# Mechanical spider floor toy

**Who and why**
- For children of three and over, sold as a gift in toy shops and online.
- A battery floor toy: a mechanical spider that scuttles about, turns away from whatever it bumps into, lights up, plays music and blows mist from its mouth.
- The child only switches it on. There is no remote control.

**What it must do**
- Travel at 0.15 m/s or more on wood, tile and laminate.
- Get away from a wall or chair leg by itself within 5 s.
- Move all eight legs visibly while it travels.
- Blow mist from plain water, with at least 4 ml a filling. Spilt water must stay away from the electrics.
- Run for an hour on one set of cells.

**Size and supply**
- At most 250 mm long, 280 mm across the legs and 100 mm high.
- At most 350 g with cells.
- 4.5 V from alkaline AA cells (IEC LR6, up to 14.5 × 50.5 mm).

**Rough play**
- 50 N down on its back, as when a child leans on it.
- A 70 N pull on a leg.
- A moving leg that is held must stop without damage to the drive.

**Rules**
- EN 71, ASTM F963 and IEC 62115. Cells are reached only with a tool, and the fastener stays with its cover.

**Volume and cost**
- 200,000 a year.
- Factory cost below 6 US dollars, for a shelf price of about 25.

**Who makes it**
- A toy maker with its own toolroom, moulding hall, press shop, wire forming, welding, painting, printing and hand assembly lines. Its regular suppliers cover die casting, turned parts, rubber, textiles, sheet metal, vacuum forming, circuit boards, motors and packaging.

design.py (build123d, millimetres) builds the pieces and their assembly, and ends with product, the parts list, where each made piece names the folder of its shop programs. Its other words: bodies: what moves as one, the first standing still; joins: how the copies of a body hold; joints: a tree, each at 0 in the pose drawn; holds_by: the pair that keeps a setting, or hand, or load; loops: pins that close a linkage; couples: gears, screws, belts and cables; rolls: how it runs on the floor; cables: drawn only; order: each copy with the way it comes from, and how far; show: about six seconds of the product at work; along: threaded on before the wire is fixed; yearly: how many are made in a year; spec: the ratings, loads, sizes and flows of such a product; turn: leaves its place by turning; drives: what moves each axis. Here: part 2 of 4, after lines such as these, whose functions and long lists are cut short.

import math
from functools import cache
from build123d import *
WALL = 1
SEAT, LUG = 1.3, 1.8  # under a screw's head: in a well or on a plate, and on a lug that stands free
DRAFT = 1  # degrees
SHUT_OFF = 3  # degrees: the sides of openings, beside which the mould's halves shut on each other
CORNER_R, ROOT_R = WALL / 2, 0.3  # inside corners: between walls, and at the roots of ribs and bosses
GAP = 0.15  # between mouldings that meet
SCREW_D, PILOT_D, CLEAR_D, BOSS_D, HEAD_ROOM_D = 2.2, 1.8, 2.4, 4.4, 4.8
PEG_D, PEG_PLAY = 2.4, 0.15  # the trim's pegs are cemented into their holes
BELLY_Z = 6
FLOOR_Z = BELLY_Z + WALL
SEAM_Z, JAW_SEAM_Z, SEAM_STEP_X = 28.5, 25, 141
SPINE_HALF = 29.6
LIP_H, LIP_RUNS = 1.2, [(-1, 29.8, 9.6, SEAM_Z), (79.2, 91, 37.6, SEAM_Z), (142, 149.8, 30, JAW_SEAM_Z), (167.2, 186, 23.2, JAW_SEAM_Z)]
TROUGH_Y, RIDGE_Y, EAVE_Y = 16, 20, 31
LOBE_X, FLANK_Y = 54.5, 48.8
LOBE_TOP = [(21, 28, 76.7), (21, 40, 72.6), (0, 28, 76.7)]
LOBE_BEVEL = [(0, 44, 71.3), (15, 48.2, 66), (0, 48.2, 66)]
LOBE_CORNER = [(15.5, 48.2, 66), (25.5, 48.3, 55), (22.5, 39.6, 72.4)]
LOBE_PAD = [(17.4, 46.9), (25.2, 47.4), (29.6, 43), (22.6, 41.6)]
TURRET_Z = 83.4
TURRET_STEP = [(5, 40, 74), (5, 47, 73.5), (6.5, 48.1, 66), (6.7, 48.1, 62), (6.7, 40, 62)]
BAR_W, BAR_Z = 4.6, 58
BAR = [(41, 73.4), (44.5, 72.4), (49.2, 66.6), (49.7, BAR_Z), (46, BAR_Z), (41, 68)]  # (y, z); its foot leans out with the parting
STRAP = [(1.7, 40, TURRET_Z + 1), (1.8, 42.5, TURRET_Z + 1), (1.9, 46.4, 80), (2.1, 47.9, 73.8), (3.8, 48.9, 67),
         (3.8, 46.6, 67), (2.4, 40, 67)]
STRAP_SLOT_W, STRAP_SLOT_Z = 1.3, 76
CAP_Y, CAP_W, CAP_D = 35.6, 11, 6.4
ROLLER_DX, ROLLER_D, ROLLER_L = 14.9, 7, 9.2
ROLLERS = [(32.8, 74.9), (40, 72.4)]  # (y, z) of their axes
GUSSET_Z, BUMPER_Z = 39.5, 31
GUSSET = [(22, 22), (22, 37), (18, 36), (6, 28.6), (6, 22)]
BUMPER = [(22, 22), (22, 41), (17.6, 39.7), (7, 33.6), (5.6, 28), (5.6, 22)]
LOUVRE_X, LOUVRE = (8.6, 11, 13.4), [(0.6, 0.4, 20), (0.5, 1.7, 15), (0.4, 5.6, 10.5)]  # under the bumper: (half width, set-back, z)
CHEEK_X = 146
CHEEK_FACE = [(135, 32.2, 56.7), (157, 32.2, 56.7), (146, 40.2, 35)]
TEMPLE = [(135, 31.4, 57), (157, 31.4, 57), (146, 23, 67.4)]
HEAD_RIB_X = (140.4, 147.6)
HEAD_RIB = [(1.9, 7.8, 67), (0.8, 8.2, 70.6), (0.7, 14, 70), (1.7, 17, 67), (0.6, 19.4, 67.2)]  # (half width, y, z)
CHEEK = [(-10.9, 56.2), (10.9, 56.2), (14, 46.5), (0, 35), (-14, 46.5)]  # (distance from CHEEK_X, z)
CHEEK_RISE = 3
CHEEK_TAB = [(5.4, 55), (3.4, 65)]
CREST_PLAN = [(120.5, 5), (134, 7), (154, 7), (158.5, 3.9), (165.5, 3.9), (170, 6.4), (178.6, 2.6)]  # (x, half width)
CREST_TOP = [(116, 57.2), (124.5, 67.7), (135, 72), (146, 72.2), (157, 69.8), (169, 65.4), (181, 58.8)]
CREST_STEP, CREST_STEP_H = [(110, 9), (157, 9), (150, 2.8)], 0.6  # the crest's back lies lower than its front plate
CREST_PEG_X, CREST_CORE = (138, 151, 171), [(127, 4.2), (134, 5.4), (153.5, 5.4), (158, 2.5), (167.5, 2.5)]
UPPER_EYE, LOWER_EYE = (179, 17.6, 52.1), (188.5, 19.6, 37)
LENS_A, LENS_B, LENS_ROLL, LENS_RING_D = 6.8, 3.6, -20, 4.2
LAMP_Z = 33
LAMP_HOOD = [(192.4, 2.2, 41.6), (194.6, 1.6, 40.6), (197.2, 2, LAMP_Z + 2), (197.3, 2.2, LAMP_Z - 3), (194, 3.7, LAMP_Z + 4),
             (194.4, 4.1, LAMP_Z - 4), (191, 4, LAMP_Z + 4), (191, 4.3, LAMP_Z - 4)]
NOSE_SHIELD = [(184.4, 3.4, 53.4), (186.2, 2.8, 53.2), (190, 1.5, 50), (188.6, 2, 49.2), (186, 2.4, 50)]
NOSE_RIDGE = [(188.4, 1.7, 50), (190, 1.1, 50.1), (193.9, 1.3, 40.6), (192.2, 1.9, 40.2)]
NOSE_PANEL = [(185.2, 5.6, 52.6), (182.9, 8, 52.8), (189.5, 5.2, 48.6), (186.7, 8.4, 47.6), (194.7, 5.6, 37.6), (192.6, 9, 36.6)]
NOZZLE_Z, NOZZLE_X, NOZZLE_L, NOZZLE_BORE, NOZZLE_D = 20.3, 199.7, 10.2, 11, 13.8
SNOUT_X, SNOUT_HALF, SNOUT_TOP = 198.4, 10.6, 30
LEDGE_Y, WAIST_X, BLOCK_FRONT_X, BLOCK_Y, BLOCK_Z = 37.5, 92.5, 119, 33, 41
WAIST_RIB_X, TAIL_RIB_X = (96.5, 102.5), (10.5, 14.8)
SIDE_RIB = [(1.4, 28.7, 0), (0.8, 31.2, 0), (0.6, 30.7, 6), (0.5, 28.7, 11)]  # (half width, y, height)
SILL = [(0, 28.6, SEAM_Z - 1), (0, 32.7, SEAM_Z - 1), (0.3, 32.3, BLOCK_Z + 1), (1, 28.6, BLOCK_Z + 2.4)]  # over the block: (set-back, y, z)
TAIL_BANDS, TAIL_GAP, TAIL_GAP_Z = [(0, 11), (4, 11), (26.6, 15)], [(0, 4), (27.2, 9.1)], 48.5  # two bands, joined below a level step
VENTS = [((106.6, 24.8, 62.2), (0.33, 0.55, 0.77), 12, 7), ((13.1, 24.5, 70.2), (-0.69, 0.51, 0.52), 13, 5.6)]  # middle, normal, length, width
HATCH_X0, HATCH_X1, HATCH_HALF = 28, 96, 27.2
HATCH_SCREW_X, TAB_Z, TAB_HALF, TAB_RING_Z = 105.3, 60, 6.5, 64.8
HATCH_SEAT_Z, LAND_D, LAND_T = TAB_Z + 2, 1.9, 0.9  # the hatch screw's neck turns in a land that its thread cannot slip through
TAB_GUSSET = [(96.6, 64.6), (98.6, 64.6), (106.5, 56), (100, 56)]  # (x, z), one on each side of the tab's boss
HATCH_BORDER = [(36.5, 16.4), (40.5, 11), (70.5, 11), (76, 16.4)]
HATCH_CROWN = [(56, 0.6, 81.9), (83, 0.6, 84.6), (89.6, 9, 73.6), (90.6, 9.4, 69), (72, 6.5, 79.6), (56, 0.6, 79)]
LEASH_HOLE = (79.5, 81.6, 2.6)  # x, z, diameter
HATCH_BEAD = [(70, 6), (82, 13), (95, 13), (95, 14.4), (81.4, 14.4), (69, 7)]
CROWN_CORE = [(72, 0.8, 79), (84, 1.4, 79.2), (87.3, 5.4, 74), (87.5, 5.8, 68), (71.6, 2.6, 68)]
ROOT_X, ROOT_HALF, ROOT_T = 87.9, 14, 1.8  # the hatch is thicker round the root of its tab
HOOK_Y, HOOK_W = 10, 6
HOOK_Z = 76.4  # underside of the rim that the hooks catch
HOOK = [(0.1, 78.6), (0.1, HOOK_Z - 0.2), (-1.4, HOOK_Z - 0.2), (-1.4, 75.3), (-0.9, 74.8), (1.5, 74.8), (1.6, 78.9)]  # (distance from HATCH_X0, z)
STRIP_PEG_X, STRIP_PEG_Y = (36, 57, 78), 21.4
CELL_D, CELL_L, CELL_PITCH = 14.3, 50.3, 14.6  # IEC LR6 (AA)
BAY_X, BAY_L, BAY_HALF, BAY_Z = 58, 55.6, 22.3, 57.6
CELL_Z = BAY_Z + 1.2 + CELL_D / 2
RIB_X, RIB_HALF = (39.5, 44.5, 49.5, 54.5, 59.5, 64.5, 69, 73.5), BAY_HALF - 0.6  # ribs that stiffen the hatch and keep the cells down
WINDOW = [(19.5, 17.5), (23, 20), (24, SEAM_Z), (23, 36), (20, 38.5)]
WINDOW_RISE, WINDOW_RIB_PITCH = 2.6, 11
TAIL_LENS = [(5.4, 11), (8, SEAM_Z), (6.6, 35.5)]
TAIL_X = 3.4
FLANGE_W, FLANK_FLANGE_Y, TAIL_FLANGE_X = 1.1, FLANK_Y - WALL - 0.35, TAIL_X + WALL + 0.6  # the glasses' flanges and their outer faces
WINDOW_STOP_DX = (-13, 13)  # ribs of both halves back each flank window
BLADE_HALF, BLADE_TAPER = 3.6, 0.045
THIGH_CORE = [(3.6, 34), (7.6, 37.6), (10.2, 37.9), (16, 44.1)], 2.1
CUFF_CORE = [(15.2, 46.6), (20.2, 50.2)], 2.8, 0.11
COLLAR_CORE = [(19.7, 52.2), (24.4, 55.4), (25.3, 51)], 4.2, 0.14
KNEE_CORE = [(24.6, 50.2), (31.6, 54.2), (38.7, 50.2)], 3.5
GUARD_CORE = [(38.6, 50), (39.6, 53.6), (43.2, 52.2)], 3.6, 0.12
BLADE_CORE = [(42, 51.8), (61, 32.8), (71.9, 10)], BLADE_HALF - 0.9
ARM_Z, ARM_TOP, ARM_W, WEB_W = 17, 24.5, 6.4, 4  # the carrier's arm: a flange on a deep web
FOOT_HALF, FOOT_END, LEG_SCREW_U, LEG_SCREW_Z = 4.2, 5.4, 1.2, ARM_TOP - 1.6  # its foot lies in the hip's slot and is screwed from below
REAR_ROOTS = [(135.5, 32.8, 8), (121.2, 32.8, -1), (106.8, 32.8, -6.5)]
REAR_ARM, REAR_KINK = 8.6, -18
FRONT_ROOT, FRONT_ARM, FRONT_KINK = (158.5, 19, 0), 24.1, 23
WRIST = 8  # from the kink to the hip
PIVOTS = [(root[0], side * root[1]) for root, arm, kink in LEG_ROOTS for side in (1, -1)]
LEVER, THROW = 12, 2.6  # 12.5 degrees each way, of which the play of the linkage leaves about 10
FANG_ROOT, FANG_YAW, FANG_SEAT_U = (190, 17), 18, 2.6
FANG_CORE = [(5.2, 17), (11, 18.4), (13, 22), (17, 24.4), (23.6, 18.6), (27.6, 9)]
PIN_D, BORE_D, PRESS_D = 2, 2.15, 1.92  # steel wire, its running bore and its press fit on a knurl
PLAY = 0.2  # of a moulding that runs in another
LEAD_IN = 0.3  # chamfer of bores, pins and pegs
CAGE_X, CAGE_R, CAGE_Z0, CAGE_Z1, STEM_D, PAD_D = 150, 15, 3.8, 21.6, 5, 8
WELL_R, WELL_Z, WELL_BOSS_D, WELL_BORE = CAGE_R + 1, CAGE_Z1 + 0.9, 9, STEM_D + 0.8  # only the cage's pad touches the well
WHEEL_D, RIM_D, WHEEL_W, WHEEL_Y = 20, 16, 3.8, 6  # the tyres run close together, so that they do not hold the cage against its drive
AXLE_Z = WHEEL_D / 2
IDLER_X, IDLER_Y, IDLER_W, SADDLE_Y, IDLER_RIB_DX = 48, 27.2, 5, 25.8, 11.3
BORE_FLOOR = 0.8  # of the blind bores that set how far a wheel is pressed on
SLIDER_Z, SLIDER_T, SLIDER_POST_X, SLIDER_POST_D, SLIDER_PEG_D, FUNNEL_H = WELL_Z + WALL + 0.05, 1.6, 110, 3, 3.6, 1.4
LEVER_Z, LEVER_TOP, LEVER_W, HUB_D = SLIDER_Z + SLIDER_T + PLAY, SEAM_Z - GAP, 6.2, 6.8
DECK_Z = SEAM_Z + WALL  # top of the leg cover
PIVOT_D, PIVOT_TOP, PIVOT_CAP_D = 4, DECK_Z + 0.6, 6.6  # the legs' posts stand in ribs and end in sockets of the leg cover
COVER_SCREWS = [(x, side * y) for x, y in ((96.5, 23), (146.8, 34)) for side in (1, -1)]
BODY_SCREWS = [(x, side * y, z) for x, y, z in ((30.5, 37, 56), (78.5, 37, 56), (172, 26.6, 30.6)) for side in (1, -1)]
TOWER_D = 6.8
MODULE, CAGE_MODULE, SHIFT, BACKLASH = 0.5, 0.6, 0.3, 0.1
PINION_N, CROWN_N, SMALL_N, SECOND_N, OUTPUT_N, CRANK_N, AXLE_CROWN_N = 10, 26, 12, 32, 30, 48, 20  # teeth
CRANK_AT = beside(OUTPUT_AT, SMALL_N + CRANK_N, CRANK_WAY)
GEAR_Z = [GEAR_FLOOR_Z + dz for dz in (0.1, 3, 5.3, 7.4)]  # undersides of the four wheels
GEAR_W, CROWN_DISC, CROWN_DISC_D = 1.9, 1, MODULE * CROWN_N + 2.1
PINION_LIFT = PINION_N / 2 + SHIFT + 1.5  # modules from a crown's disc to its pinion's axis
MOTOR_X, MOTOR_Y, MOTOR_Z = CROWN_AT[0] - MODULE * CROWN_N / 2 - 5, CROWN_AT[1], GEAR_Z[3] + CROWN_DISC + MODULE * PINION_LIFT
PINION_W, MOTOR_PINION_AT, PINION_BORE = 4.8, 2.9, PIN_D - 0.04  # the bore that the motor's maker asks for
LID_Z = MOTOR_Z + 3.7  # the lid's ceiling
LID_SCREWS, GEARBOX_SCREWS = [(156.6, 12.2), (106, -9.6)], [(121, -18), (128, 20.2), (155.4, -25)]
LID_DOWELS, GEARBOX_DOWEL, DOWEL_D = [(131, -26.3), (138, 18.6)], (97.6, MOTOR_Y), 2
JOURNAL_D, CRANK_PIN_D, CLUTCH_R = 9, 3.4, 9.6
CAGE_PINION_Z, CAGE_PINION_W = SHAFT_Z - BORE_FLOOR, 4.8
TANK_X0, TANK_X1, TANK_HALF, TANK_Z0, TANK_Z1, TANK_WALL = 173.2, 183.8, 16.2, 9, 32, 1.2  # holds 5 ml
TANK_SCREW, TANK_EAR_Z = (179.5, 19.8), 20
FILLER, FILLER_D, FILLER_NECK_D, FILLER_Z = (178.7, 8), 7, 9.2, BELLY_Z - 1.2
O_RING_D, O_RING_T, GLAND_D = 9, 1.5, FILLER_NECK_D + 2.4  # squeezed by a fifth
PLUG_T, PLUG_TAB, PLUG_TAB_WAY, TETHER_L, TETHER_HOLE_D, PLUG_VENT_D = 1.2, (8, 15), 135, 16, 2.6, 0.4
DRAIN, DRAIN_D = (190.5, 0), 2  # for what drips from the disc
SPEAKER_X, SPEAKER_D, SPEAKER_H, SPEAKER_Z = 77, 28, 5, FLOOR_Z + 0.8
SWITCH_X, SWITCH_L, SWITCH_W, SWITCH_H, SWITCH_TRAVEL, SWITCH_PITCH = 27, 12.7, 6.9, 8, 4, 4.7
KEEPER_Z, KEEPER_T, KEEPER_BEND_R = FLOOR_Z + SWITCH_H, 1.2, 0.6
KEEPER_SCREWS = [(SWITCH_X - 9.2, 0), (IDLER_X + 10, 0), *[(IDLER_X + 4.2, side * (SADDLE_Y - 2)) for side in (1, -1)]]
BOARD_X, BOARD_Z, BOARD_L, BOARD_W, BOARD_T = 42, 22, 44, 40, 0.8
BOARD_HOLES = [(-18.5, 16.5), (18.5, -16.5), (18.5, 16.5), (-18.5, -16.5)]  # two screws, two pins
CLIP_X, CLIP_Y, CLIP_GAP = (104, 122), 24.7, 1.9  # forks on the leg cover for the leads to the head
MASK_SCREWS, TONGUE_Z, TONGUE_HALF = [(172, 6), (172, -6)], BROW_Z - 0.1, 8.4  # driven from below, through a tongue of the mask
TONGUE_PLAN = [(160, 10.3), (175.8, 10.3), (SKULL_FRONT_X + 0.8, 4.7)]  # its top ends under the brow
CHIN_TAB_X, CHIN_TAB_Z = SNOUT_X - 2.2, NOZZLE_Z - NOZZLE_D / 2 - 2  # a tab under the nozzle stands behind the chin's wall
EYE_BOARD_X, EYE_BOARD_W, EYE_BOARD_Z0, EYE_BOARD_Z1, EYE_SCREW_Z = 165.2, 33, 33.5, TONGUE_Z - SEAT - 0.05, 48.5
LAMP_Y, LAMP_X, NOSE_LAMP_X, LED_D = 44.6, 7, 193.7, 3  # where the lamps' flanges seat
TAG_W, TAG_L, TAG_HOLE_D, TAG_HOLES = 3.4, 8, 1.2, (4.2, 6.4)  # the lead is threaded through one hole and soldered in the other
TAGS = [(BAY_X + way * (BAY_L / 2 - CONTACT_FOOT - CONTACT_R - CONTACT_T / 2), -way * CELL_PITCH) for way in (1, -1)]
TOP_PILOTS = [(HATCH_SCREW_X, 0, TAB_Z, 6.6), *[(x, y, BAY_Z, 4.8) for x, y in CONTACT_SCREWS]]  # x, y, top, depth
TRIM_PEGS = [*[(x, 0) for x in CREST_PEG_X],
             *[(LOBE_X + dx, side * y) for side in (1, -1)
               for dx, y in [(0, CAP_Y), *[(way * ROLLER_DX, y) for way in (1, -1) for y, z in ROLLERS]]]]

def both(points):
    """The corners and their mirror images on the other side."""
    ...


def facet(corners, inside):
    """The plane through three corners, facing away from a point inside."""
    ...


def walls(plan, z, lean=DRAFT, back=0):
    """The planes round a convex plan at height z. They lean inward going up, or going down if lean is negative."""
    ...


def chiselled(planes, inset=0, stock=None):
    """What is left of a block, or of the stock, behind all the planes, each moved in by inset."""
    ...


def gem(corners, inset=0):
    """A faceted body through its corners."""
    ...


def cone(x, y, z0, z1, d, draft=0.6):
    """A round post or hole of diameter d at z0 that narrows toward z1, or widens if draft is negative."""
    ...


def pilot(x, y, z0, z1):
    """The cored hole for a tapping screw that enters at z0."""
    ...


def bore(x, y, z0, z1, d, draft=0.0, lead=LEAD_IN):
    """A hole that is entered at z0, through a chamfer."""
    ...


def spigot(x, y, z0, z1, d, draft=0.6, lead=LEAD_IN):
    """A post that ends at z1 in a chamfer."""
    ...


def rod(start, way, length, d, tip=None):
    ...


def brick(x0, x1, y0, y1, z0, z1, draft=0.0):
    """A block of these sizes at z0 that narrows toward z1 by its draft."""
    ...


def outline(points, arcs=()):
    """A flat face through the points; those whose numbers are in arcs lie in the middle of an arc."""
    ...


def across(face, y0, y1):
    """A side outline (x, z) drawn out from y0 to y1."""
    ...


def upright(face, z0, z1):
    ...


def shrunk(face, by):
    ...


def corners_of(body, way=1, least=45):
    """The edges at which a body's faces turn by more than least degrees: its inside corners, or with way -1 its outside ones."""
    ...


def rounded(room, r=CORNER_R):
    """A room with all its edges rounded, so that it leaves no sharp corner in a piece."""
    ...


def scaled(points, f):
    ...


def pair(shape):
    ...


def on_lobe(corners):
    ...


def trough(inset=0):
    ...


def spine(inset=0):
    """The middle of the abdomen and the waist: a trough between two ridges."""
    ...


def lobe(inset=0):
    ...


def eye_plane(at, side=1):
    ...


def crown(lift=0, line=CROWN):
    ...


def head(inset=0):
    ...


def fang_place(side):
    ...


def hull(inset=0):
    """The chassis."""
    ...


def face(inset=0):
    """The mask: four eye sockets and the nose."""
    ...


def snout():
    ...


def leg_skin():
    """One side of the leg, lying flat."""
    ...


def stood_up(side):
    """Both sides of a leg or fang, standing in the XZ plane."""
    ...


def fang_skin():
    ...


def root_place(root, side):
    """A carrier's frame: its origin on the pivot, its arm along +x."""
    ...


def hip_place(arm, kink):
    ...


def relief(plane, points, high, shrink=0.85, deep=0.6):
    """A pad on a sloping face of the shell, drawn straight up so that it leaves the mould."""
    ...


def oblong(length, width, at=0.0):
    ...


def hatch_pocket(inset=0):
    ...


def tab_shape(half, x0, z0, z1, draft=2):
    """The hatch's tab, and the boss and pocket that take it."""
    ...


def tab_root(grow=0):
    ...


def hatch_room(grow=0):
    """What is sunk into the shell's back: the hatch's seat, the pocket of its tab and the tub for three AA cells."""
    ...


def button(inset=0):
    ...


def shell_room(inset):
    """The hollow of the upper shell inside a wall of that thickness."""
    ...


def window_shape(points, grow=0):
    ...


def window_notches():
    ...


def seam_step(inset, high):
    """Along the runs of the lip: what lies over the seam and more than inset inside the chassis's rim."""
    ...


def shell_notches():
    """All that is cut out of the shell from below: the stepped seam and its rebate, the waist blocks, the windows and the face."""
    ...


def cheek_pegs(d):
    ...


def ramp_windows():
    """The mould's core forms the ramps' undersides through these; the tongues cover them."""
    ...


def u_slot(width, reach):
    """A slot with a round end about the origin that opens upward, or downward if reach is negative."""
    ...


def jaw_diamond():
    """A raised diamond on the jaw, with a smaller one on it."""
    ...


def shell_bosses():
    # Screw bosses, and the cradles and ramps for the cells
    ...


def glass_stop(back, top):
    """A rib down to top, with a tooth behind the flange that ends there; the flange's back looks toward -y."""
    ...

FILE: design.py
def face_and_glass_bosses():
    # Bosses for the mask's screws, and ribs that back the tops of the glasses
    bosses = [cone(x, y, TONGUE_Z, 66, BOSS_D - 0.1, -0.6).cut(pilot(x, y, TONGUE_Z, TONGUE_Z + 5.9)) & head(WALL / 2) for x, y in MASK_SCREWS]
    stop = glass_stop(FLANK_FLANGE_Y - WALL, WINDOW[-1][1] + FLANGE_W)
    bosses += [rib for dx in WINDOW_STOP_DX for rib in pair(Pos(LOBE_X + dx, 0) * stop & lobe(WALL / 2))]
    return [*bosses, Rot(0, 0, 90) * glass_stop(-TAIL_FLANGE_X - WALL, TAIL_LENS[-1][1] + FLANGE_W) & spine(WALL / 2)]


# ======== Outside pieces
def make_upper_shell():
    with BuildPart() as shell:
        add([spine(), *pair(lobe()), head()])
        add(tab_shape(TAB_HALF + 1.9, 94, 54, TAB_Z + 1))
        add((trough(-0.6) & upright(outline(both(TAIL_BANDS)), 20, 85)) - upright(outline(both(TAIL_GAP)), TAIL_GAP_Z, 85))
        corner = facet([(LOBE_X + dx, y, z) for dx, y, z in LOBE_CORNER], (LOBE_X, 30, 40))
        pad = relief(corner, [corner.to_local_coords(corner.intersect(Axis((LOBE_X + dx, y, 0), (0, 0, 1)))) for dx, y in LOBE_PAD], 0.7)
        trim = [pad, pad.mirror(Plane.YZ.offset(LOBE_X)), gem(on_lobe(TURRET_STEP)), *jaw_diamond(), button()[0],
                Solid.make_cone(3.9, 3.5, 0.8, button()[1].offset(-0.4))]
        trim.append(relief(button()[1].offset(0.4), [(u - 1.8, v) for u, v in oblong(3, 2.2)], 0.5, 0.7, 0.3))
        for x in HEAD_RIB_X:
            trim.append(gem([(x + way * w, y, z) for way in (1, -1) for w, y, z in HEAD_RIB]))
        trim.append(gem([(x + way * e, y, z) for x, way in ((WAIST_X - 1.6, 0), (BLOCK_FRONT_X - 8, -1)) for e, y, z in SILL]))
        for x, foot in [*[(x, BLOCK_Z + 1) for x in WAIST_RIB_X], *[(x, GUSSET_Z - 0.5) for x in TAIL_RIB_X]]:
            rib = gem([(x + way * w, y, foot + dz) for way in (1, -1) for w, y, dz in SIDE_RIB])
            trim.append(rib if x > WAIST_X else chiselled(walls(GUSSET, SEAM_Z), 0, rib))
        trim.append(gem([(x, y, z) for x, z in TAB_GUSSET for y in (TAB_HALF + 0.6, TAB_HALF + 2.3 - 0.04 * (z - TAB_Z))]))
        vents = [(Plane(at, x_dir=Vector(0, 1, 0).cross(Vector(normal)), z_dir=normal), length, width)
                 for at, normal, length, width in VENTS]
        trim += [relief(plane, oblong(length + 2, width + 1), 0.7, 0.86, 0.8) for plane, length, width in vents]
        add([side for feature in trim for side in pair(feature)])
        slots = [relief(plane.offset(1), oblong(length - 3, 1.4, way * width * 0.2), 1, 1.1, 0.75)
                 for plane, length, width in vents for way in (1, -1)]
        add([side for slot in slots for side in pair(slot)], mode=Mode.SUBTRACT)
        add(hatch_room(), mode=Mode.SUBTRACT)
        add(shell_room(WALL), mode=Mode.SUBTRACT)
        add(shell_bosses())
        fillet(shell.edges(Select.NEW).filter_by(lambda e: e.is_closed), ROOT_R)
        holes = [pilot(x, y, z - 0.1, z + 9) for x, y, z in BODY_SCREWS]
        holes += [pilot(x, y, top + 0.1, top - deep) for x, y, top, deep in TOP_PILOTS]
        holes += [brick(x - 1.2, x + 1.2, y - TAG_W / 2 - 0.4, y + TAG_W / 2 + 0.4, BAY_Z - 2, BAY_Z + 0.1) for x, y in TAGS]
        holes += [cone(x, y, 58 if x > HATCH_X1 else 68, 90, PEG_D + PEG_PLAY, 0) for x, y in TRIM_PEGS]
        holes += [hole for peg in cheek_pegs(PEG_D + PEG_PLAY) for hole in pair(peg)]
        add(holes + hook_slots() + ramp_windows(), mode=Mode.SUBTRACT)
        add(shell_notches(), mode=Mode.SUBTRACT)
        add(face_and_glass_bosses())
        fillet(shell.edges(Select.NEW).filter_by(lambda e: e.center().Z > WINDOW[-1][1] + 2 * FLANGE_W), ROOT_R)
    return shell.part


def hook_slots():
    """For each hook of the hatch: the way down through the seat, and the room under the rim."""
    y0, y1 = HOOK_Y - HOOK_W / 2 - 0.3, HOOK_Y + HOOK_W / 2 + 0.3
    return [*pair(brick(HATCH_X0 + 0.1, HATCH_X0 + 4, y0 + 0.1, y1 - 0.1, 73, 81, -SHUT_OFF)),
            *pair(brick(HATCH_X0 - 3, HATCH_X0 + 0.2, y0, y1, 72, HOOK_Z))]


def strip_pegs(d, top):
    return [cone(x, STRIP_PEG_Y, 70, top, d, 0) for x in STRIP_PEG_X]


def make_hatch():
    with BuildPart() as hatch:
        add(trough() & hatch_pocket(GAP))
        add(pair(trough(-0.6) & upright(outline(HATCH_BORDER), 70, 90)))
        add(pair(trough(-0.5) & upright(outline(HATCH_BEAD), 60, 90)))
        add(trough(-0.5) & upright(outline(both([(HATCH_X0 + 0.6, 8), (HATCH_X0 + 7, 4.6)])), 70, 90))
        add(gem(both(HATCH_CROWN)))
        add(trough(WALL) - (tab_root() - trough(ROOT_T)), mode=Mode.SUBTRACT)
        front = facet([HATCH_CROWN[1], *both(HATCH_CROWN[2:3])], (70, 0, 70))
        sign = [front.to_local_coords(p) for p in scaled([(83, 0, 84.6), *both(HATCH_CROWN[2:3])], 0.62)]
        add(relief(front.offset(-0.1), sign, 1, 1.25, 0.5), mode=Mode.SUBTRACT)
        add(gem(both(CROWN_CORE)), mode=Mode.SUBTRACT)
        add(rod((LEASH_HOLE[0], -8, LEASH_HOLE[1]), (0, 1, 0), 16, LEASH_HOLE[2]), mode=Mode.SUBTRACT)
        add(tab_shape(TAB_HALF, HATCH_X1 - 0.1, TAB_Z, TAB_Z + 1.8))
        add(gem(both([(HATCH_X1 + dx - e, TAB_HALF - 0.15 + e, z) for dx in (-1.7, 0.2) for e, z in ((0, TAB_Z), (0.08, 66))])))
        add(cone(HATCH_SCREW_X, 0, TAB_Z + 1, TAB_RING_Z, 8.8, 3))
        add(cone(HATCH_SCREW_X, 0, HATCH_SEAT_Z, TAB_RING_Z, HEAD_ROOM_D - 0.2, -2), mode=Mode.SUBTRACT)
        add([cone(HATCH_SCREW_X, 0, TAB_Z, z, d, 0) for z, d in ((TAB_RING_Z, LAND_D), (HATCH_SEAT_Z - LAND_T, CLEAR_D))], mode=Mode.SUBTRACT)
        add(pair(across(outline([(HATCH_X0 + dx, z) for dx, z in HOOK]), HOOK_Y - HOOK_W / 2, HOOK_Y + HOOK_W / 2)))
        add([brick(x - 0.45, x + 0.45, -RIB_HALF, RIB_HALF, CELL_Z + CELL_D / 2 + 0.3, 84, -0.6) & trough(WALL / 2) for x in RIB_X])
        fillet(hatch.edges(Select.NEW), ROOT_R)
        roots = [(HATCH_X1, 0, TAB_Z + 1.8), *[(HATCH_X0 + HOOK[-1][0], side * HOOK_Y, HOOK[-1][1]) for side in (1, -1)]]  # of the tab and the hooks
        fillet([corners_of(hatch.part).sort_by_distance(root)[0] for root in roots], ROOT_R)
        add([hole for peg in strip_pegs(PEG_D + PEG_PLAY, 90) for hole in pair(peg)], mode=Mode.SUBTRACT)
    return hatch.part


def strip_body(inset=0):
    inner = Plane((0, TROUGH_Y + 0.5, 82), z_dir=(0, -1, 0))
    return chiselled([inner], inset, spine(inset) & hatch_pocket(GAP + inset))


def make_left_strip():
    with BuildPart() as strip:
        add(strip_body())
        add(strip_body(WALL) & brick(HATCH_X0 + 1.2, HATCH_X1 - 1.3, 0, 40, 60, 90, 0.6), mode=Mode.SUBTRACT)
        add(trough(), mode=Mode.SUBTRACT)
        for peg in strip_pegs(PEG_D, 90):
            add((peg & spine(0.6)) - trough(WALL))
    return strip.part


def make_right_strip():
    return mirror(make_left_strip(), Plane.XZ)


def lens_places():
    return [eye_plane(at, side).location * Rot(0, 0, -side * LENS_ROLL) for at in (UPPER_EYE, LOWER_EYE) for side in (1, -1)]


def oval(grow, z0, z1):
    return upright(Face(Wire([Edge.make_ellipse(LENS_A + grow, LENS_B + grow)])), z0, z1)


def oval_cone(*rings):
    return Solid.make_loft([Wire([Edge.make_ellipse(LENS_A + grow, LENS_B + grow, Plane.XY.offset(z))]) for grow, z in rings], ruled=True)


def mask_screw_holes():
    return [cone(x, y, TONGUE_Z - SEAT - 0.2, TONGUE_Z + 25, CLEAR_D, 0) for x, y in MASK_SCREWS]


def make_mask():
    with BuildPart() as mask:
        add(face())
        add(brick(150, 210, -40, 40, 0, JAW_SEAM_Z), mode=Mode.SUBTRACT)
        add(snout() & brick(150, 210, -40, 40, NOZZLE_Z, 40))
        add([gem(both(corners)) for corners in (LAMP_HOOD, NOSE_SHIELD, NOSE_RIDGE)])
        add(pair(gem([*NOSE_PANEL, *[p - Vector(2.4, 0, 0) for p in scaled(NOSE_PANEL, 1.04)]])))
        add(face(WALL), mode=Mode.SUBTRACT)
        add(rod((180, 0, NOZZLE_Z), (1, 0, 0), SNOUT_X - 180 - 1.6, 17.2, 16.6), mode=Mode.SUBTRACT)
        add(head(), mode=Mode.SUBTRACT)
        add(rod((SNOUT_X - 1, 0, NOZZLE_Z), (-1, 0, 0), SNOUT_X - 1 - NOZZLE_X + NOZZLE_L, NOZZLE_D, NOZZLE_D - 0.3))
        add(rod((SNOUT_X - 1, 0, NOZZLE_Z), (1, 0, 0), NOZZLE_X - SNOUT_X + 1, NOZZLE_D, NOZZLE_D - 0.3))
        add(rod((NOZZLE_X, 0, NOZZLE_Z), (-1, 0, 0), 12, NOZZLE_BORE, NOZZLE_BORE - 0.4), mode=Mode.SUBTRACT)
        add(rod((NOSE_LAMP_X, 0, LAMP_Z), (-1, 0, 0), 5, 4.4, 4.6), mode=Mode.SUBTRACT)
        add(rod((190, 0, LAMP_Z), (1, 0, 0), 10, LED_D + PEG_PLAY), mode=Mode.SUBTRACT)
        seat = (EYE_BOARD_X + BOARD_T, 0, EYE_SCREW_Z)  # the eye board is screwed to a post, with its upper edge under the tongue
        add(rod(seat, (1, 0, 0), 26, BOSS_D - 0.3, BOSS_D + 0.2) & face(WALL / 2).fuse(head(0.1)))
        add(rod(seat, (1, 0, 0), 14, PILOT_D, PILOT_D - 0.3), mode=Mode.SUBTRACT)
        tongue = gem([(x, side * (TONGUE_HALF + e), TONGUE_Z - SEAT / 2 + way * (SEAT / 2 + e)) for way in (1, -1) for side in (1, -1)
                      for x in (EYE_BOARD_X, 190) for e in [0.01 * (x - MASK_SCREWS[0][0])]])
        add([tongue & face(WALL / 2), tongue & upright(outline(both(TONGUE_PLAN)), 50, 60)])
        add(mask_screw_holes(), mode=Mode.SUBTRACT)
        add(gem([(CHIN_TAB_X + dx, y, z) for y in (-2, 2)
                 for dx, z in ((-0.7, CHIN_TAB_Z), (0.1, CHIN_TAB_Z), (0.7, CHIN_TAB_Z + 0.8), (0.7, CHIN_TAB_Z + 2.7), (-0.7, CHIN_TAB_Z + 2.7))]))
        for place in lens_places():
            add(oval_cone((1.3, -0.3), (0.6, 0.4)).cut(oval_cone((0.1, 0), (0.6, 0.5))).moved(place))
            add(oval(PEG_PLAY / 2, -WALL - 0.2, 1).moved(place), mode=Mode.SUBTRACT)
    return mask.part


def make_eye_lens():
    with BuildPart() as lens:
        with BuildSketch(Plane.XY.offset(-WALL)):  # two ears that keep it behind the mask
            RectangleRounded(3, 2 * (LENS_B + 0.4), 0.6)
        extrude(amount=-0.8)
        add(oval(0, -WALL, -0.2))
        for z, f in ((-0.2, 0), (0.35, 0.8), (0.7, 2.4)):
            with BuildSketch(Plane.XY.offset(z)):
                Ellipse(LENS_A - 1.3 * f, LENS_B - f)
        loft()
        add(oval(-1.1, -WALL - 0.8, -0.8), mode=Mode.SUBTRACT)
        add(cone(0, 0, -0.8, -1.3, LENS_RING_D, 15).cut(cone(0, 0, -0.8, -1.3, LENS_RING_D - 1.6, -15)))  # a ring that shows through it
    return lens.part


def crest_roof(drop=0):
    rows = [(-10, -2.1), (-3, 0), (3, 0), (10, -2.1)]
    return Solid.make_loft([Plane.XZ.offset(-y) * outline([(x, z + dz - drop) for x, z in [*CREST_TOP, (181, 40), (116, 40)]],
                                                          (1, 3, 5)).outer_wire() for y, dz in rows], ruled=True)


def make_crest():
    plan = outline(both(CREST_PLAN))
    with BuildPart() as crest:
        add(Solid.make_loft([Plane.XY.offset(z) * shrunk(plan, e).outer_wire() for z, e in ((55, -0.3), (75, 0.3))], ruled=True))
        add(crest_roof(), mode=Mode.INTERSECT)
        add(upright(outline(both(CREST_STEP)), 55, 75) - crest_roof(CREST_STEP_H), mode=Mode.SUBTRACT)
        add(crown(), mode=Mode.SUBTRACT)
        add(crown(1.9) & Solid.make_loft([Plane.XY.offset(z) * shrunk(outline(both(CREST_CORE)), e).outer_wire()
                                          for z, e in ((60, 0), (72, 0.3))], ruled=True), mode=Mode.SUBTRACT)
        add(upright(outline(both([(171, 2.6), (177, 1.2)])), 55, 75) - crest_roof(0.6), mode=Mode.SUBTRACT)
        for x in CREST_PEG_X:
            add((cone(x, 0, 55, 75, PEG_D, 0) & crown(2 if x < 160 else 0.5)) - crown(-2.6))
    return crest.part


def cheek_plane(corners=CHEEK_FACE):
    return facet([(x - CHEEK_X, y, z) for x, y, z in corners], (0, 0, 40))


def on_plane(plane, points, lift=0):
    return [plane.intersect(Axis((x, 0, z), (0, 1, 0))) + Vector(0, lift, 0) for x, z in points]


def make_cheek_plate():
    side, temple = cheek_plane(), cheek_plane(TEMPLE)
    base = on_plane(side, CHEEK)
    tab = on_plane(temple, [(way * w, z) for way in (1, -1) for w, z in CHEEK_TAB])
    with BuildPart() as plate:
        add(gem([*base, *[p + Vector(0, CHEEK_RISE, 0) for p in scaled(base, 0.82)]]))
        add(gem([*[p + Vector(0, CHEEK_RISE + 0.1, 0) for p in scaled(base, 0.74)],
                 *[p + Vector(0, CHEEK_RISE - 1.1, 0) for p in scaled(base, 0.58)]]), mode=Mode.SUBTRACT)
        add(gem([*[p - Vector(0, 0.1, 0) for p in scaled(base, 0.78)],
                 *[p + Vector(0, 0.8, 0) for p in scaled(base, 0.73)]]), mode=Mode.SUBTRACT)  # cored from behind
        add(gem([*tab, *[p + Vector(0, 1.6, 0) for p in scaled(tab, 0.86)]]) - chiselled([side, temple]))
        add([Pos(-CHEEK_X, 0) * peg for peg in cheek_pegs(PEG_D)])
    return plate.part


def make_shoulder_cap():
    seat = Pos(-LOBE_X, 0) * lobe().fuse(gem(on_lobe(TURRET_STEP)))
    with BuildPart() as cap:
        add(gem([(way * w, y, z) for w, y, z in STRAP for way in (1, -1)]) - seat)
        floor = gem([(way * w, y - 0.25, z - 0.3) for w, y, z in STRAP for way in (1, -1)])
        add(brick(-STRAP_SLOT_W / 2, STRAP_SLOT_W / 2, STRAP[1][1] - 0.4, 50, STRAP_SLOT_Z, 90, -0.6) - floor, mode=Mode.SUBTRACT)
        with BuildSketch(Plane.XY.offset(TURRET_Z)) as plate:
            with Locations((0, CAP_Y)):
                Rectangle(CAP_W, CAP_W + 0.6)
            chamfer(plate.vertices(), 2.6)
        extrude(amount=1.3, taper=25)
        add(cone(0, CAP_Y, TURRET_Z + 1.3, TURRET_Z + 2.4, CAP_D + 0.4, 20))
        add(cone(0, CAP_Y, TURRET_Z, TURRET_Z - 2.8, PEG_D, 0))
    return cap.part

def roller_seat(inset=0):
    """The lobe's top and bevel, and the back of the bar, which leans off the flank."""
    back = Plane(LOBE_BEVEL[2], z_dir=(0, 1, math.tan(math.radians(SHUT_OFF)))).offset(-0.05)
    return chiselled([*[facet(f, (0, 30, 40)) for f in (LOBE_TOP, LOBE_BEVEL)], back], inset)


def make_roller_pair():
    """Two rollers, and the bar that runs from them down the flank."""
    top = facet(LOBE_TOP, (0, 30, 40))
    r, a = ROLLER_D / 2, ROLLER_L / 2
    line = [(0, r), (a * 0.34, r), (a * 0.4, r - 0.35), (a * 0.46, r - 0.05), (a * 0.8, r - 0.2), (a, r - 1.1), (a + 0.1, 0)]
    with BuildPart() as rollers:
        for y, z in ROLLERS:
            with BuildSketch(Plane((0, y, z))):
                add(outline([*[(-u, v) for u, v in line[:0:-1]], *line[1:]]))
            revolve(axis=Axis((0, y, z), (1, 0, 0)))
        add(relief(top.shift_origin(top.intersect(Axis((0, sum(y for y, z in ROLLERS) / 2, 0), (0, 0, 1)))), oblong(6, 6), 1.3, 0.9))
        add(gem([(way * (BAR_W / 2 - 0.015 * (z - BAR_Z)), y, z) for y, z in BAR for way in (1, -1)]))
        add(roller_seat(), mode=Mode.SUBTRACT)
        add([cone(0, y, z + 1, z - 3.4, PEG_D, 0) for y, z in ROLLERS])
    return rollers.part


def lamp_glass(points, flange_y, rise_y, seat_y):
    """A clear cap along +y with a flange that lies inside the wall, and a socket for its lamp."""
    shape, middle = window_shape(points), (0, 0, SEAM_Z - 1.5)

    def ring(grow, y):
        return Plane.XZ.offset(-y) * shrunk(shape, -grow).outer_wire()

    with BuildPart() as glass:
        add(across(shrunk(shape, -FLANGE_W), flange_y - WALL, flange_y))
        add(Solid.make_loft([ring(0, flange_y), ring(-0.1, rise_y - 1.3), ring(-1.3, rise_y)], ruled=True))
        add(Solid.make_loft([ring(-WALL, flange_y - 1), ring(-WALL - 0.15, rise_y - 1.7), ring(-WALL - 0.8, rise_y - WALL)],
                            ruled=True), mode=Mode.SUBTRACT)
        add(rod(Vector(middle) + Vector(0, seat_y, 0), (0, 1, 0), rise_y - seat_y - 0.7, 4.8, 5))
        add(rod(Vector(middle) + Vector(0, seat_y, 0), (0, 1, 0), 4.5, LED_D + PEG_PLAY), mode=Mode.SUBTRACT)
    return glass.part


def make_flank_window():
    face_y = FLANK_Y + WINDOW_RISE - 0.8
    with BuildPart() as window:
        add(lamp_glass(WINDOW, FLANK_FLANGE_Y, face_y, LAMP_Y))
        with BuildSketch(Plane.XZ.offset(-face_y)):  # a lens in each of the four cells
            with Locations((0, SEAM_Z + 1)):
                with GridLocations(WINDOW_RIB_PITCH, 0, 4, 1):
                    SlotOverall(12, 6.6, rotation=90)
        extrude(amount=-0.3, taper=50)
        for k in (-1, 0, 1):
            x = k * WINDOW_RIB_PITCH
            add(gem([(x + a * w, y, SEAM_Z - 0.5 + b * h) for a in (1, -1) for b in (1, -1)
                     for w, y, h in ((1.4, face_y - 0.4, 9.2 - abs(k) * 0.4), (0.7, face_y + 0.8, 7.8 - abs(k) * 0.4))]))
    return window.part


def make_tail_lens():
    with BuildPart() as lens:
        add(lamp_glass(TAIL_LENS, -TAIL_FLANGE_X, -1, -LAMP_X))
        add(gem([(a * w, y, z) for a in (1, -1) for w, y, z in ((4.6, -1.3, 33.6), (3.2, -1.3, 13), (2.4, 0, 31.5), (1.6, 0, 15))]))
    return lens.part


def hollow(points, half, slim=0.012, arcs=(), taper=0.0, from_u=0.0):
    """A pocket that is cored into a leg or fang from below, under a roof line. It is half wide at z = 40."""
    roof = outline([*points, (points[-1][0] + 0.02 * (points[-1][1] + 8), -8), (points[0][0] - 0.02 * (points[0][1] + 8), -8)], arcs)
    return chiselled([Plane((from_u, side * half, 40), z_dir=(taper, side, slim)) for side in (1, -1)], 0, across(roof, -7, 7))


def leg_core():
    with BuildPart() as core:
        add(hollow([(-8, ARM_TOP), (FOOT_END + 0.1, ARM_TOP)], FOOT_HALF - 0.1))
        add([hollow(*THIGH_CORE), hollow(*CUFF_CORE), hollow(*COLLAR_CORE), hollow(*KNEE_CORE, arcs=(1,)), hollow(*GUARD_CORE)])
        add(hollow(*BLADE_CORE, arcs=(1,), taper=BLADE_TAPER + 0.012, from_u=44))
        add(pilot(LEG_SCREW_U, 0, ARM_TOP - 0.1, LEG_SCREW_Z + 7.2))
    return core.part


def make_leg():
    with BuildPart() as leg:
        add(stood_up(leg_skin()))
        add(leg_core(), mode=Mode.SUBTRACT)
    return leg.part


def fang_core():
    return hollow(FANG_CORE, 1.3, arcs=(4,), taper=0.04, from_u=12)


def make_fang():
    with BuildPart() as side:
        add(fang_skin())
        # The root slides down a notch in the chassis, a flange on each side of the wall
        inner, outer, lean = FANG_SEAT_U - WALL - 0.1, FANG_SEAT_U + 0.1, math.tan(math.radians(DRAFT))
        for u0, u1, half, z0, wedge in ((0.2, inner, 3.2, 11, 0), (inner - 0.1, outer + 0.1, 1.5, 12, SHUT_OFF), (outer, 4.2, 3.3, 10.6, 0)):
            add(gem([(u + way * w * lean / 2 - (SEAM_Z - z) * lean, z + rise * w * lean, w)
                     for u, way in ((u0, 1), (u1, -1)) for z, rise in ((z0, 1), (JAW_SEAM_Z - 0.1, -1))
                     for w in (0, half + (z - z0) * math.tan(math.radians(wedge)))]))
    with BuildPart() as fang:
        add(stood_up(side.part))
        add(fang_core(), mode=Mode.SUBTRACT)
    return fang.part


def chassis_notches():
    """All that is cut out of the chassis from above: the stepped seam, the ways for legs, fangs and nozzle, and the windows."""
    notches = [brick(-30, 240, -70, 70, 60, SEAM_Z), brick(SEAM_STEP_X - 0.25, 240, -70, 70, SEAM_Z + 1, JAW_SEAM_Z, SHUT_OFF), *window_notches()]
    notches.append(brick(190, 210, -SNOUT_HALF - 0.7, SNOUT_HALF + 0.7, JAW_SEAM_Z + 1, NOZZLE_Z, SHUT_OFF))
    notches.append(rod((190, 0, NOZZLE_Z), (1, 0, 0), 20, NOZZLE_D + 2 * GAP))
    for side in (1, -1):
        notches += [brick(2, 11, -5.3, 5.3, SEAM_Z + 1, ARM_Z - GAP, SHUT_OFF).moved(root_place(root, side)) for root in REAR_ROOTS]
        notches.append(brick(18, 24.5, -8.5, 8.5, JAW_SEAM_Z + 1, ARM_Z - GAP, SHUT_OFF).moved(root_place(FRONT_ROOT, side)))
        notches.append(brick(0.1, 3.7, -2.35, 2.35, JAW_SEAM_Z + 1, 12, SHUT_OFF).moved(fang_place(side)))
    return notches


def well(grow=0):
    return rounded(cone(CAGE_X, 0, WELL_Z + grow, 0, 2 * (WELL_R + grow), -0.8), CORNER_R + grow)


def tower_bore(x, y, z, grow=0):
    return cone(x, y, z - SEAT + grow, 0, HEAD_ROOM_D + 2 * grow, -0.6)


def standing(x, y, top, d=BOSS_D):
    """A post from the belly of the chassis."""
    return cone(x, y, top, BELLY_Z, d, -0.6)


def grille():
    return [(SPEAKER_X + r * math.cos(2 * math.pi * k / n), r * math.sin(2 * math.pi * k / n))
            for r, n in ((0, 1), (4.6, 6), (9.2, 12)) for k in range(n)]


def make_chassis():
    with BuildPart() as inside:  # all that stands on the belly
        add([well(WALL), spigot(CAGE_X, 0, WELL_Z, SEAM_Z - 0.2, WELL_BOSS_D + 0.05)])
        posts = [standing(x, y, z + 1, TOWER_D) for x, y, z in BODY_SCREWS]
        pilots = [(x, y, SEAM_Z) for x, y in COVER_SCREWS] + [(x, y, KEEPER_Z) for x, y in KEEPER_SCREWS] + [(BOARD_X + x, y, BOARD_Z)
            for x, y in BOARD_HOLES[:2]]
        pilots += [(TANK_SCREW[0], side * TANK_SCREW[1], TANK_EAR_Z) for side in (1, -1)]
        posts += [standing(x, y, z, BOSS_D - 0.1) for x, y, z in pilots]
        posts += [post for x, y in BOARD_HOLES[2:]
                  for post in (standing(BOARD_X + x, y, BOARD_Z, 3.6), cone(BOARD_X + x, y, BOARD_Z, BOARD_Z + 2, 2.2, 2))]
        seat = ARM_Z - 0.05  # of the carriers' hubs
        posts += [standing(SLIDER_POST_X, 0, SLIDER_Z - 0.05, 4.1), spigot(SLIDER_POST_X, 0, SLIDER_Z - 0.1, LEVER_Z + 1.2, SLIDER_POST_D),
                  brick(REAR_ROOTS[2][0], SLIDER_POST_X, -1.5, 1.5, seat - 4, BELLY_Z, -0.6)]
        posts += [post for x, y in PIVOTS for post in (standing(x, y, seat, PIVOT_D), spigot(x, y, seat, PIVOT_TOP, PIVOT_D))]
        for x, y, _ in REAR_ROOTS:  # a rib ties each pair of posts, and a web each post to the side wall
            dip = gem([(x + dx, side * w, z) for dx in (-2, 2) for side in (1, -1) for w, z in ((y - 4, seat + 0.1), (y - 16, seat - 4))])
            posts += [brick(x - 0.45, x + 0.45, -y, y, seat, BELLY_Z, -0.6) - dip, *pair(brick(x - 1, x + 1, y, y + 8, ARM_Z - GAP, BELLY_Z, -0.6))]
        reach = Vector(FRONT_ROOT[:2]) - Vector(CAGE_X, 0)
        web = brick(WELL_R, reach.length + HUB_D / 2, -1, 1, seat, BELLY_Z, -0.6)
        posts += pair(web.moved(Location((CAGE_X, 0, 0), (0, 0, math.degrees(math.atan2(reach.Y, reach.X))))))
        posts += pair(brick(IDLER_X - IDLER_RIB_DX, IDLER_X + IDLER_RIB_DX, SADDLE_Y - 0.7, SADDLE_Y + 0.7, BELLY_Z, AXLE_Z + 3.6,
                            1).cut(Pos(IDLER_X, 0, AXLE_Z - GAP) * across(u_slot(BORE_D, 5), 0, 40)))
        posts += [brick(x - 0.5, x + 0.5, -IDLER_Y - IDLER_W - 2, IDLER_Y + IDLER_W + 2, BELLY_Z, KEEPER_Z - 0.6, 0.6)
                  for x in (IDLER_X - IDLER_RIB_DX, IDLER_X + IDLER_RIB_DX)]
        posts += [post for dx in WINDOW_STOP_DX for post in pair(brick(LOBE_X + dx - 0.6, LOBE_X + dx + 0.6, 42.6,
            FLANK_FLANGE_Y - WALL, BELLY_Z, 21, 0.6))]
        posts += pair(brick(TAIL_X + WALL + 1.65, TAIL_X + WALL + 4.5, 5, 6.2, BELLY_Z, 20, 0.6))
        posts.append(cone(*FILLER, BELLY_Z, TANK_Z0 - 0.1, GLAND_D + 2.2))
        posts.append(cone(SPEAKER_X, 0, BELLY_Z, SPEAKER_Z + 1.4, SPEAKER_D + 2.4))
        posts.append(brick(SWITCH_X - SWITCH_L / 2 - 1.3, SWITCH_X + SWITCH_L / 2 + 1.3, -SWITCH_W / 2 - 1.3, SWITCH_W / 2 + 1.3,
                           BELLY_Z, FLOOR_Z + 3, 1))
        add([*posts, brick(-10, 210, -60, 60, BELLY_Z - 1, FLOOR_Z)])
        fillet(corners_of(inside.part).filter_by(Plane.XY).filter_by_position(Axis.Z, FLOOR_Z - 0.01, FLOOR_Z + 0.01), CORNER_R)
        add(hull(WALL / 2), mode=Mode.INTERSECT)
    with BuildPart() as chassis:
        add(hull())
        (x0, y0), (x1, y1) = BUMPER[2:4]
        for x in LOUVRE_X:
            edge = y0 + (y1 - y0) * (x - x0) / (x1 - x0)
            add(pair(gem([(x + way * w, y, z) for w, back, z in LOUVRE for way in (1, -1) for y in (edge - back - 0.3, SPINE_HALF - 2)])))
        add(hull(WALL), mode=Mode.SUBTRACT)
        add(chassis_notches(), mode=Mode.SUBTRACT)
        add([inside.part, *[cone(x, y, z + 1, SEAM_Z, TOWER_D, -0.6) for x, y, z in BODY_SCREWS if z > GUSSET_Z]])
        add([run - hull(WALL) for run in seam_step(WALL / 2 + 0.05, LIP_H)])
        add(cone(*DRAIN, BELLY_Z + 0.1, BELLY_Z - 0.8, DRAIN_D + 2.2, 5))
        holes = [well(), bore(CAGE_X, 0, WELL_Z, SEAM_Z, WELL_BORE), bore(*FILLER, TANK_Z0 - 0.1, FLOOR_Z, GLAND_D, 0, 0.4)]
        holes += [cone(*at, 0, FLOOR_Z + 0.1, d, 0)
                  for at, d in ((FILLER, FILLER_NECK_D + PLAY), ((FILLER[0], FILLER[1] - TETHER_L), TETHER_HOLE_D), (DRAIN, DRAIN_D))]
        holes += [hole for x, y, z in BODY_SCREWS
                  for hole in (tower_bore(x, y, z), cone(x, y, z - 2, z + 1, CLEAR_D, 0), cone(x, y, z, z + 1.1, BOSS_D + 0.2, -8))]
        holes += [pilot(x, y, z + 0.1, max(z - 14, FLOOR_Z + 1)) for x, y, z in pilots]
        holes += pair(brick(IDLER_X - WHEEL_D / 2 - 0.5, IDLER_X + WHEEL_D / 2 + 0.5, IDLER_Y - 0.6,
                            IDLER_Y + IDLER_W + 0.6, 0, FLOOR_Z + WALL))
        holes += [cone(SPEAKER_X, 0, SPEAKER_Z, SPEAKER_Z + 2, SPEAKER_D + 0.2, -3),
                  cone(SPEAKER_X, 0, FLOOR_Z, SPEAKER_Z + 0.1, SPEAKER_D - 4, 0),
                  *[cone(x, y, 0, FLOOR_Z + 0.1, 2.8, 0) for x, y in grille()]]
        holes += [brick(SWITCH_X - SWITCH_L / 2 - 0.1, SWITCH_X + SWITCH_L / 2 + 0.1, -SWITCH_W / 2 - 0.1, SWITCH_W / 2 + 0.1, FLOOR_Z,
                        FLOOR_Z + 4, -1), brick(SWITCH_X - 4.5, SWITCH_X + 4.5, -2, 2, 0, FLOOR_Z + 0.1)]
        add(holes, mode=Mode.SUBTRACT)
    return chassis.part


def waist_block(inset=0):
    x0, x1 = WAIST_X + 0.6, BLOCK_FRONT_X - 0.1
    block = [(x, y, z) for x, y, z in ((x0 - 0.3, 27.9, 20), (x1 + 0.5, 27.9, 20), (x0 - 0.3, BLOCK_Y + 0.4, 20),
        (x1 + 0.5, BLOCK_Y - 0.2, 20), (x0 + 0.2, 28.2, BLOCK_Z), (x1 - 0.2, 28.2, BLOCK_Z), (x0 + 0.2, BLOCK_Y - 1.2, BLOCK_Z),
                                       (x1 - 0.2, BLOCK_Y - 1.9, BLOCK_Z), (x0 + 0.2, BLOCK_Y, BLOCK_Z - 1.6),
                                       (x1 - 0.2, BLOCK_Y - 0.6, BLOCK_Z - 1.6))]
    return gem(block, inset)


def pivot_cap(x, y, grow=0):
    """The leg cover's boss over a leg's post."""
    return [cone(x, y, SEAM_Z, DECK_Z, PIVOT_CAP_D + 2 * grow, 0), cone(x, y, DECK_Z, PIVOT_TOP + WALL + grow, PIVOT_CAP_D + 2 * grow, 38)]


def make_leg_cover():
    """It holds the tips of the legs' posts, keeps the carriers down, and shows at the waist as the black ledges and blocks."""
    plan = both([(WAIST_X + 0.3, BLOCK_Y), (WAIST_X - 1.2, LEDGE_Y), (132.5, LEDGE_Y), (SEAM_STEP_X - 0.4, 40.2), (SEAM_STEP_X - 0.4, 36.2),
                 (150, 37.2), (163, 22)])
    ledge = [(WAIST_X + 0.6, 30, SEAM_Z + 0.5), (WAIST_X - 0.4, LEDGE_Y - 0.1, SEAM_Z + 0.5), (WAIST_X - 0.4, LEDGE_Y - 0.2, DECK_Z + 0.4),
             (WAIST_X + 0.7, 31, 33),
             (BLOCK_FRONT_X, 30, SEAM_Z + 0.5), (130, LEDGE_Y - 0.1, SEAM_Z + 0.5), (129.6, LEDGE_Y - 0.2, DECK_Z + 0.4),
             (BLOCK_FRONT_X + 0.5, 31, 33)]
    with BuildPart() as cover:
        add(pair(waist_block()))
        add(pair(gem(ledge)))
        add(pair(gem([(x, y, z) for x in (WAIST_X + 1.4, BLOCK_FRONT_X - 8)
                      for y, z in ((BLOCK_Y - 1, 31), (BLOCK_Y + 0.8, 31), (BLOCK_Y + 0.5, 35.6), (BLOCK_Y - 1, 36.4))])))
        split(bisect_by=Plane.XY.offset(SEAM_Z + 0.6))
        add(upright(outline(plan), SEAM_Z, DECK_Z))
        add([cone(x, y, MOTOR_Z - LUG, DECK_Z - 0.1, BOSS_D - 0.1, -0.6) for x, y in GEARBOX_SCREWS])
        add([brick(x - 1.2, x + 1.2, CLIP_Y + way * CLIP_GAP / 2, CLIP_Y + way * (CLIP_GAP / 2 + 1.1), DECK_Z - 0.1, DECK_Z + 8.5, 0.6)
             for x in CLIP_X for way in (1, -1)])
        pier = REAR_ROOTS[2][0]  # over the hindmost posts the block is cored from above, under the shell's sill
        add([*pair(waist_block(WALL) - brick(pier - 3.4, pier + 3.4, 0, 40, 0, 50, -0.6)),
             *pair(brick(pier - 2.4, pier + 2.4, 27.4, 30.4, PIVOT_TOP + WALL, 50, -0.6))], mode=Mode.SUBTRACT)
        add([cap for x, y in PIVOTS for cap in pivot_cap(x, y)])
        holes = [bore(x, y, SEAM_Z, PIVOT_TOP + 0.1, PIVOT_D - 0.1) for x, y in PIVOTS]
        holes += [cone(x, y, SEAM_Z, DECK_Z, CLEAR_D, 0) for x, y in COVER_SCREWS] + [pilot(x, y, MOTOR_Z - LUG, DECK_Z + 2)
            for x, y in GEARBOX_SCREWS]
        add(holes, mode=Mode.SUBTRACT)
        with BuildSketch(Plane.XY.offset(SEAM_Z)):  # windows under the motor and the gears
            with Locations((MOTOR_X - 5.5, 0), (CAGE_X - 6.5, 0)):
                RectangleRounded(26, 30, 3)
            with Locations(CRANK_AT):
                Circle(JOURNAL_D / 2 + 0.5)
            with Locations(GEARBOX_DOWEL):
                SlotOverall(DOWEL_D + 0.8, DOWEL_D + 0.1)
        extrude(amount=WALL, mode=Mode.SUBTRACT)
    return cover.part


# ======== Leg linkage
def carrier_bore():
    return bore(0, 0, ARM_Z, SEAM_Z, PIVOT_D + PLAY, 0.6, 0.4)


def carrier(arm, kink, front=False):
    """Hub on the origin and a deep arm along +x, which bears about 20 N at the leg's toe.

    A rear carrier has a slotted lever for the slider's peg. The front arm passes under the slider and has the peg itself.
    """
    hip = hip_place(arm, kink)
    with BuildSketch() as beam:
        Circle(HUB_D / 2)
        with Locations((arm / 2, 0)):
            SlotCenterToCenter(arm, WEB_W)
        add(outline(both([(-WRIST, WEB_W / 2), (1, WEB_W / 2), (3, FOOT_HALF - 0.9), (FOOT_END, FOOT_HALF - 0.9)])).moved(hip))
        with Locations(hip * Pos(LEG_SCREW_U, 0)):
            Circle(HEAD_ROOM_D / 2 + 1.3)
    with BuildPart() as body:
        extrude(Plane.XY.offset(LEG_SCREW_Z) * beam.sketch, amount=ARM_Z - LEG_SCREW_Z, taper=0.6)
        with BuildSketch(Plane.XY.offset(LEG_SCREW_Z)):
            add(beam.sketch)
            add(outline(both([(arm - 4, WEB_W / 2), (arm - 1, ARM_W / 2), (arm + 0.7, ARM_W / 2)])))
            add(outline(both([(-WRIST - 0.7, ARM_W / 2), (-5, ARM_W / 2), (-3.5, FOOT_HALF), (FOOT_END, FOOT_HALF)])).moved(hip))
        extrude(amount=ARM_TOP - LEG_SCREW_Z)
        if front:
            add(brick(0, LEVER + 5, -HUB_D, HUB_D, SLIDER_Z - PLAY, SEAM_Z), mode=Mode.SUBTRACT)
            add(spigot(LEVER, 0, LEG_SCREW_Z, LEVER_Z + 1.2, SLIDER_PEG_D, 0, 0.6))
        else:
            with BuildSketch(Plane.XY.offset(LEVER_Z)):
                with Locations((-LEVER / 2 - 0.3, 0)):
                    SlotCenterToCenter(LEVER + 0.6, LEVER_W)
                with Locations((-LEVER - 0.2, 0)):
                    SlotCenterToCenter(0.8, SLIDER_PEG_D + PLAY, mode=Mode.SUBTRACT)
            extrude(amount=LEVER_TOP - LEVER_Z)
            underside = body.faces().filter_by(Plane.XY).sort_by_distance((-LEVER / 2, 0, LEVER_Z))[0]
            chamfer(underside.inner_wires().edges(), LEAD_IN)
        add(cone(0, 0, LEG_SCREW_Z, LEVER_TOP, HUB_D))
        add(carrier_bore(), mode=Mode.SUBTRACT)
        add([cone(LEG_SCREW_U, 0, LEG_SCREW_Z, ARM_Z, HEAD_ROOM_D - 0.2, -0.6).moved(hip),
             cone(LEG_SCREW_U, 0, ARM_Z, SEAM_Z, CLEAR_D, 0).moved(hip)], mode=Mode.SUBTRACT)
    return body.part


def make_left_front_carrier():
    return carrier(FRONT_ARM, -FRONT_KINK, front=True)


def make_right_front_carrier():
    return mirror(make_left_front_carrier(), Plane.XZ)


def make_left_carrier():
    return carrier(REAR_ARM, -REAR_KINK)


def make_right_carrier():
    return mirror(make_left_carrier(), Plane.XZ)


def peg_at(root, side):
    return tuple((root_place(root, side) * Pos(LEVER if root is FRONT_ROOT else -LEVER, 0)).position)[:2]


def make_slider():
    wing_x, wing_y = peg_at(FRONT_ROOT, 1)
    fork, stroke = WELL_BOSS_D / 2 + 0.1, 2 * THROW + 0.5
    guide, wings = (SLIDER_POST_X, 0), [(wing_x, side * (wing_y - 0.15)) for side in (1, -1)]
    with BuildPart() as slider:
        with BuildSketch(Plane.XY.offset(SLIDER_Z)):
            add(outline(both([(103.6, 23.6), (139, 23.6), (wing_x - 2.6, wing_y + 3.8), (wing_x + 3.8, wing_y + 3.8),
                              (wing_x + 3.8, wing_y - 4.2), (151.5, 22), (151.5, 10), (155, 7.6), (155, fork),
                              (CAGE_X - fork - THROW - 0.2, fork)])))
            with Locations(guide):
                SlotCenterToCenter(stroke, SLIDER_POST_D + PLAY / 2, mode=Mode.SUBTRACT)
            with Locations(wings):
                SlotCenterToCenter(0.8, SLIDER_PEG_D + PLAY, rotation=90, mode=Mode.SUBTRACT)
            with Locations((121, 10.8), (121, -10.8)):
                RectangleRounded(28, 13.6, 2, mode=Mode.SUBTRACT)
            with Locations((142.8, 14.4)):
                RectangleRounded(9.4, 11, 2, mode=Mode.SUBTRACT)
        extrude(amount=SLIDER_T)
        with BuildSketch(Plane((*CRANK_AT, SLIDER_Z + SLIDER_T))):  # a rim round the crank's slot, as a funnel for its pin
            SlotCenterToCenter(stroke, CRANK_PIN_D + PLAY + 2 * FUNNEL_H + 0.6, rotation=90)
        extrude(amount=FUNNEL_H)
        with BuildSketch(Plane((*CRANK_AT, SLIDER_Z))):
            SlotCenterToCenter(stroke, CRANK_PIN_D + PLAY, rotation=90)
        extrude(amount=SLIDER_T + FUNNEL_H, mode=Mode.SUBTRACT)
        chamfer(slider.faces().sort_by(Axis.Z)[-1].inner_wires().edges(), 1)
        slots = slider.faces().sort_by(Axis.Z)[0].inner_wires()
        chamfer([edge for at in (guide, *wings) for edge in slots.sort_by_distance((*at, SLIDER_Z))[0].edges()], LEAD_IN)
        add([spigot(*peg_at(root, side), LEVER_Z - 0.3, LEVER_TOP - 0.3, SLIDER_PEG_D, 0, 0.5) for root in REAR_ROOTS for side in (1, -1)])
    return slider.part


# ======== Gearbox
def half_tooth(teeth, shift, r, module):
    """Half the angle that an involute tooth spans at radius r."""
    pressure = math.radians(20)
    at_r = math.acos(min(1, module * teeth / 2 * math.cos(pressure) / r))
    return (math.pi / 2 + 2 * shift * math.tan(pressure) - BACKLASH / 2 / module) / teeth + math.tan(pressure) - pressure - math.tan(at_r) + at_r


def spur(teeth, shift, z0, z1, module=MODULE):
    """A spur gear with a tooth on +x. The smallest pinions are topped, to keep a land."""
    pitch = module * teeth / 2
    tip, root = pitch + module * ((1 if teeth > PINION_N else 0.85) + shift), pitch - module * (1.25 - shift)
    foot = max(root + 0.05, pitch * math.cos(math.radians(20)))
    flank = [(root, foot), (foot, foot), ((foot + tip) / 2, (foot + tip) / 2), (tip, tip)]
    points = []
    for k in range(teeth):
        for way in (-1, 1):
            points += [(r * math.cos(a := 2 * math.pi * k / teeth + way * half_tooth(teeth, shift, at, module)), r * math.sin(a))
                       for r, at in flank[::-way]]
    return upright(outline(points, [8 * k + i for k in range(teeth) for i in (2, 5)]), z0, z1)


def crown_teeth(teeth, inner, outer, z, module=MODULE):
    """Face teeth that stand on z and mesh with a small pinion; a gap lies on +x. Their flanks twist, leaning more toward the rim."""
    axis_z, rings = z + module * PINION_LIFT, []
    for r in (inner, outer):
        rolling = r * PINION_N / teeth
        lean = math.tan(math.acos(module * PINION_N / 2 * math.cos(math.radians(20)) / rolling))
        half = math.pi * r / teeth - rolling * half_tooth(PINION_N, SHIFT, rolling, module) - BACKLASH / 2
        top = min(z + 2.5 * module, axis_z - rolling + (half - 0.11) / lean)
        rings.append(Wire.make_polygon(both([(r, half - (h - axis_z + rolling) * lean, h) for h in (z - 0.02, top)])))
    tooth = Solid.make_loft(rings, ruled=True)
    return [tooth.rotate(Axis.Z, 360 * (k + 0.5) / teeth) for k in range(teeth)]


def make_pinion():
    with BuildPart() as pinion:
        add(spur(PINION_N, SHIFT, 0, PINION_W))
        add(bore(0, 0, 0, PINION_W, PINION_BORE), mode=Mode.SUBTRACT)
    return pinion.part


def make_cage_pinion():
    with BuildPart() as pinion:
        add(spur(PINION_N, SHIFT, 0, CAGE_PINION_W, CAGE_MODULE))
        add(bore(0, 0, CAGE_PINION_W, BORE_FLOOR, PRESS_D), mode=Mode.SUBTRACT)
    return pinion.part


def make_crown_gear():
    z, pitch = GEAR_Z[3], MODULE * CROWN_N / 2
    with BuildPart() as gear:
        add(spur(SMALL_N, SHIFT, GEAR_Z[2] - 0.3, z))
        add([cone(0, 0, z, z + CROWN_DISC, CROWN_DISC_D, 0), cone(0, 0, z, z + 2, 4, 0)])
        add(crown_teeth(CROWN_N, pitch - 0.1, pitch + 0.95, z + CROWN_DISC))
        add(bore(0, 0, GEAR_Z[2] - 0.3, LID_Z, BORE_D), mode=Mode.SUBTRACT)
    return gear.part
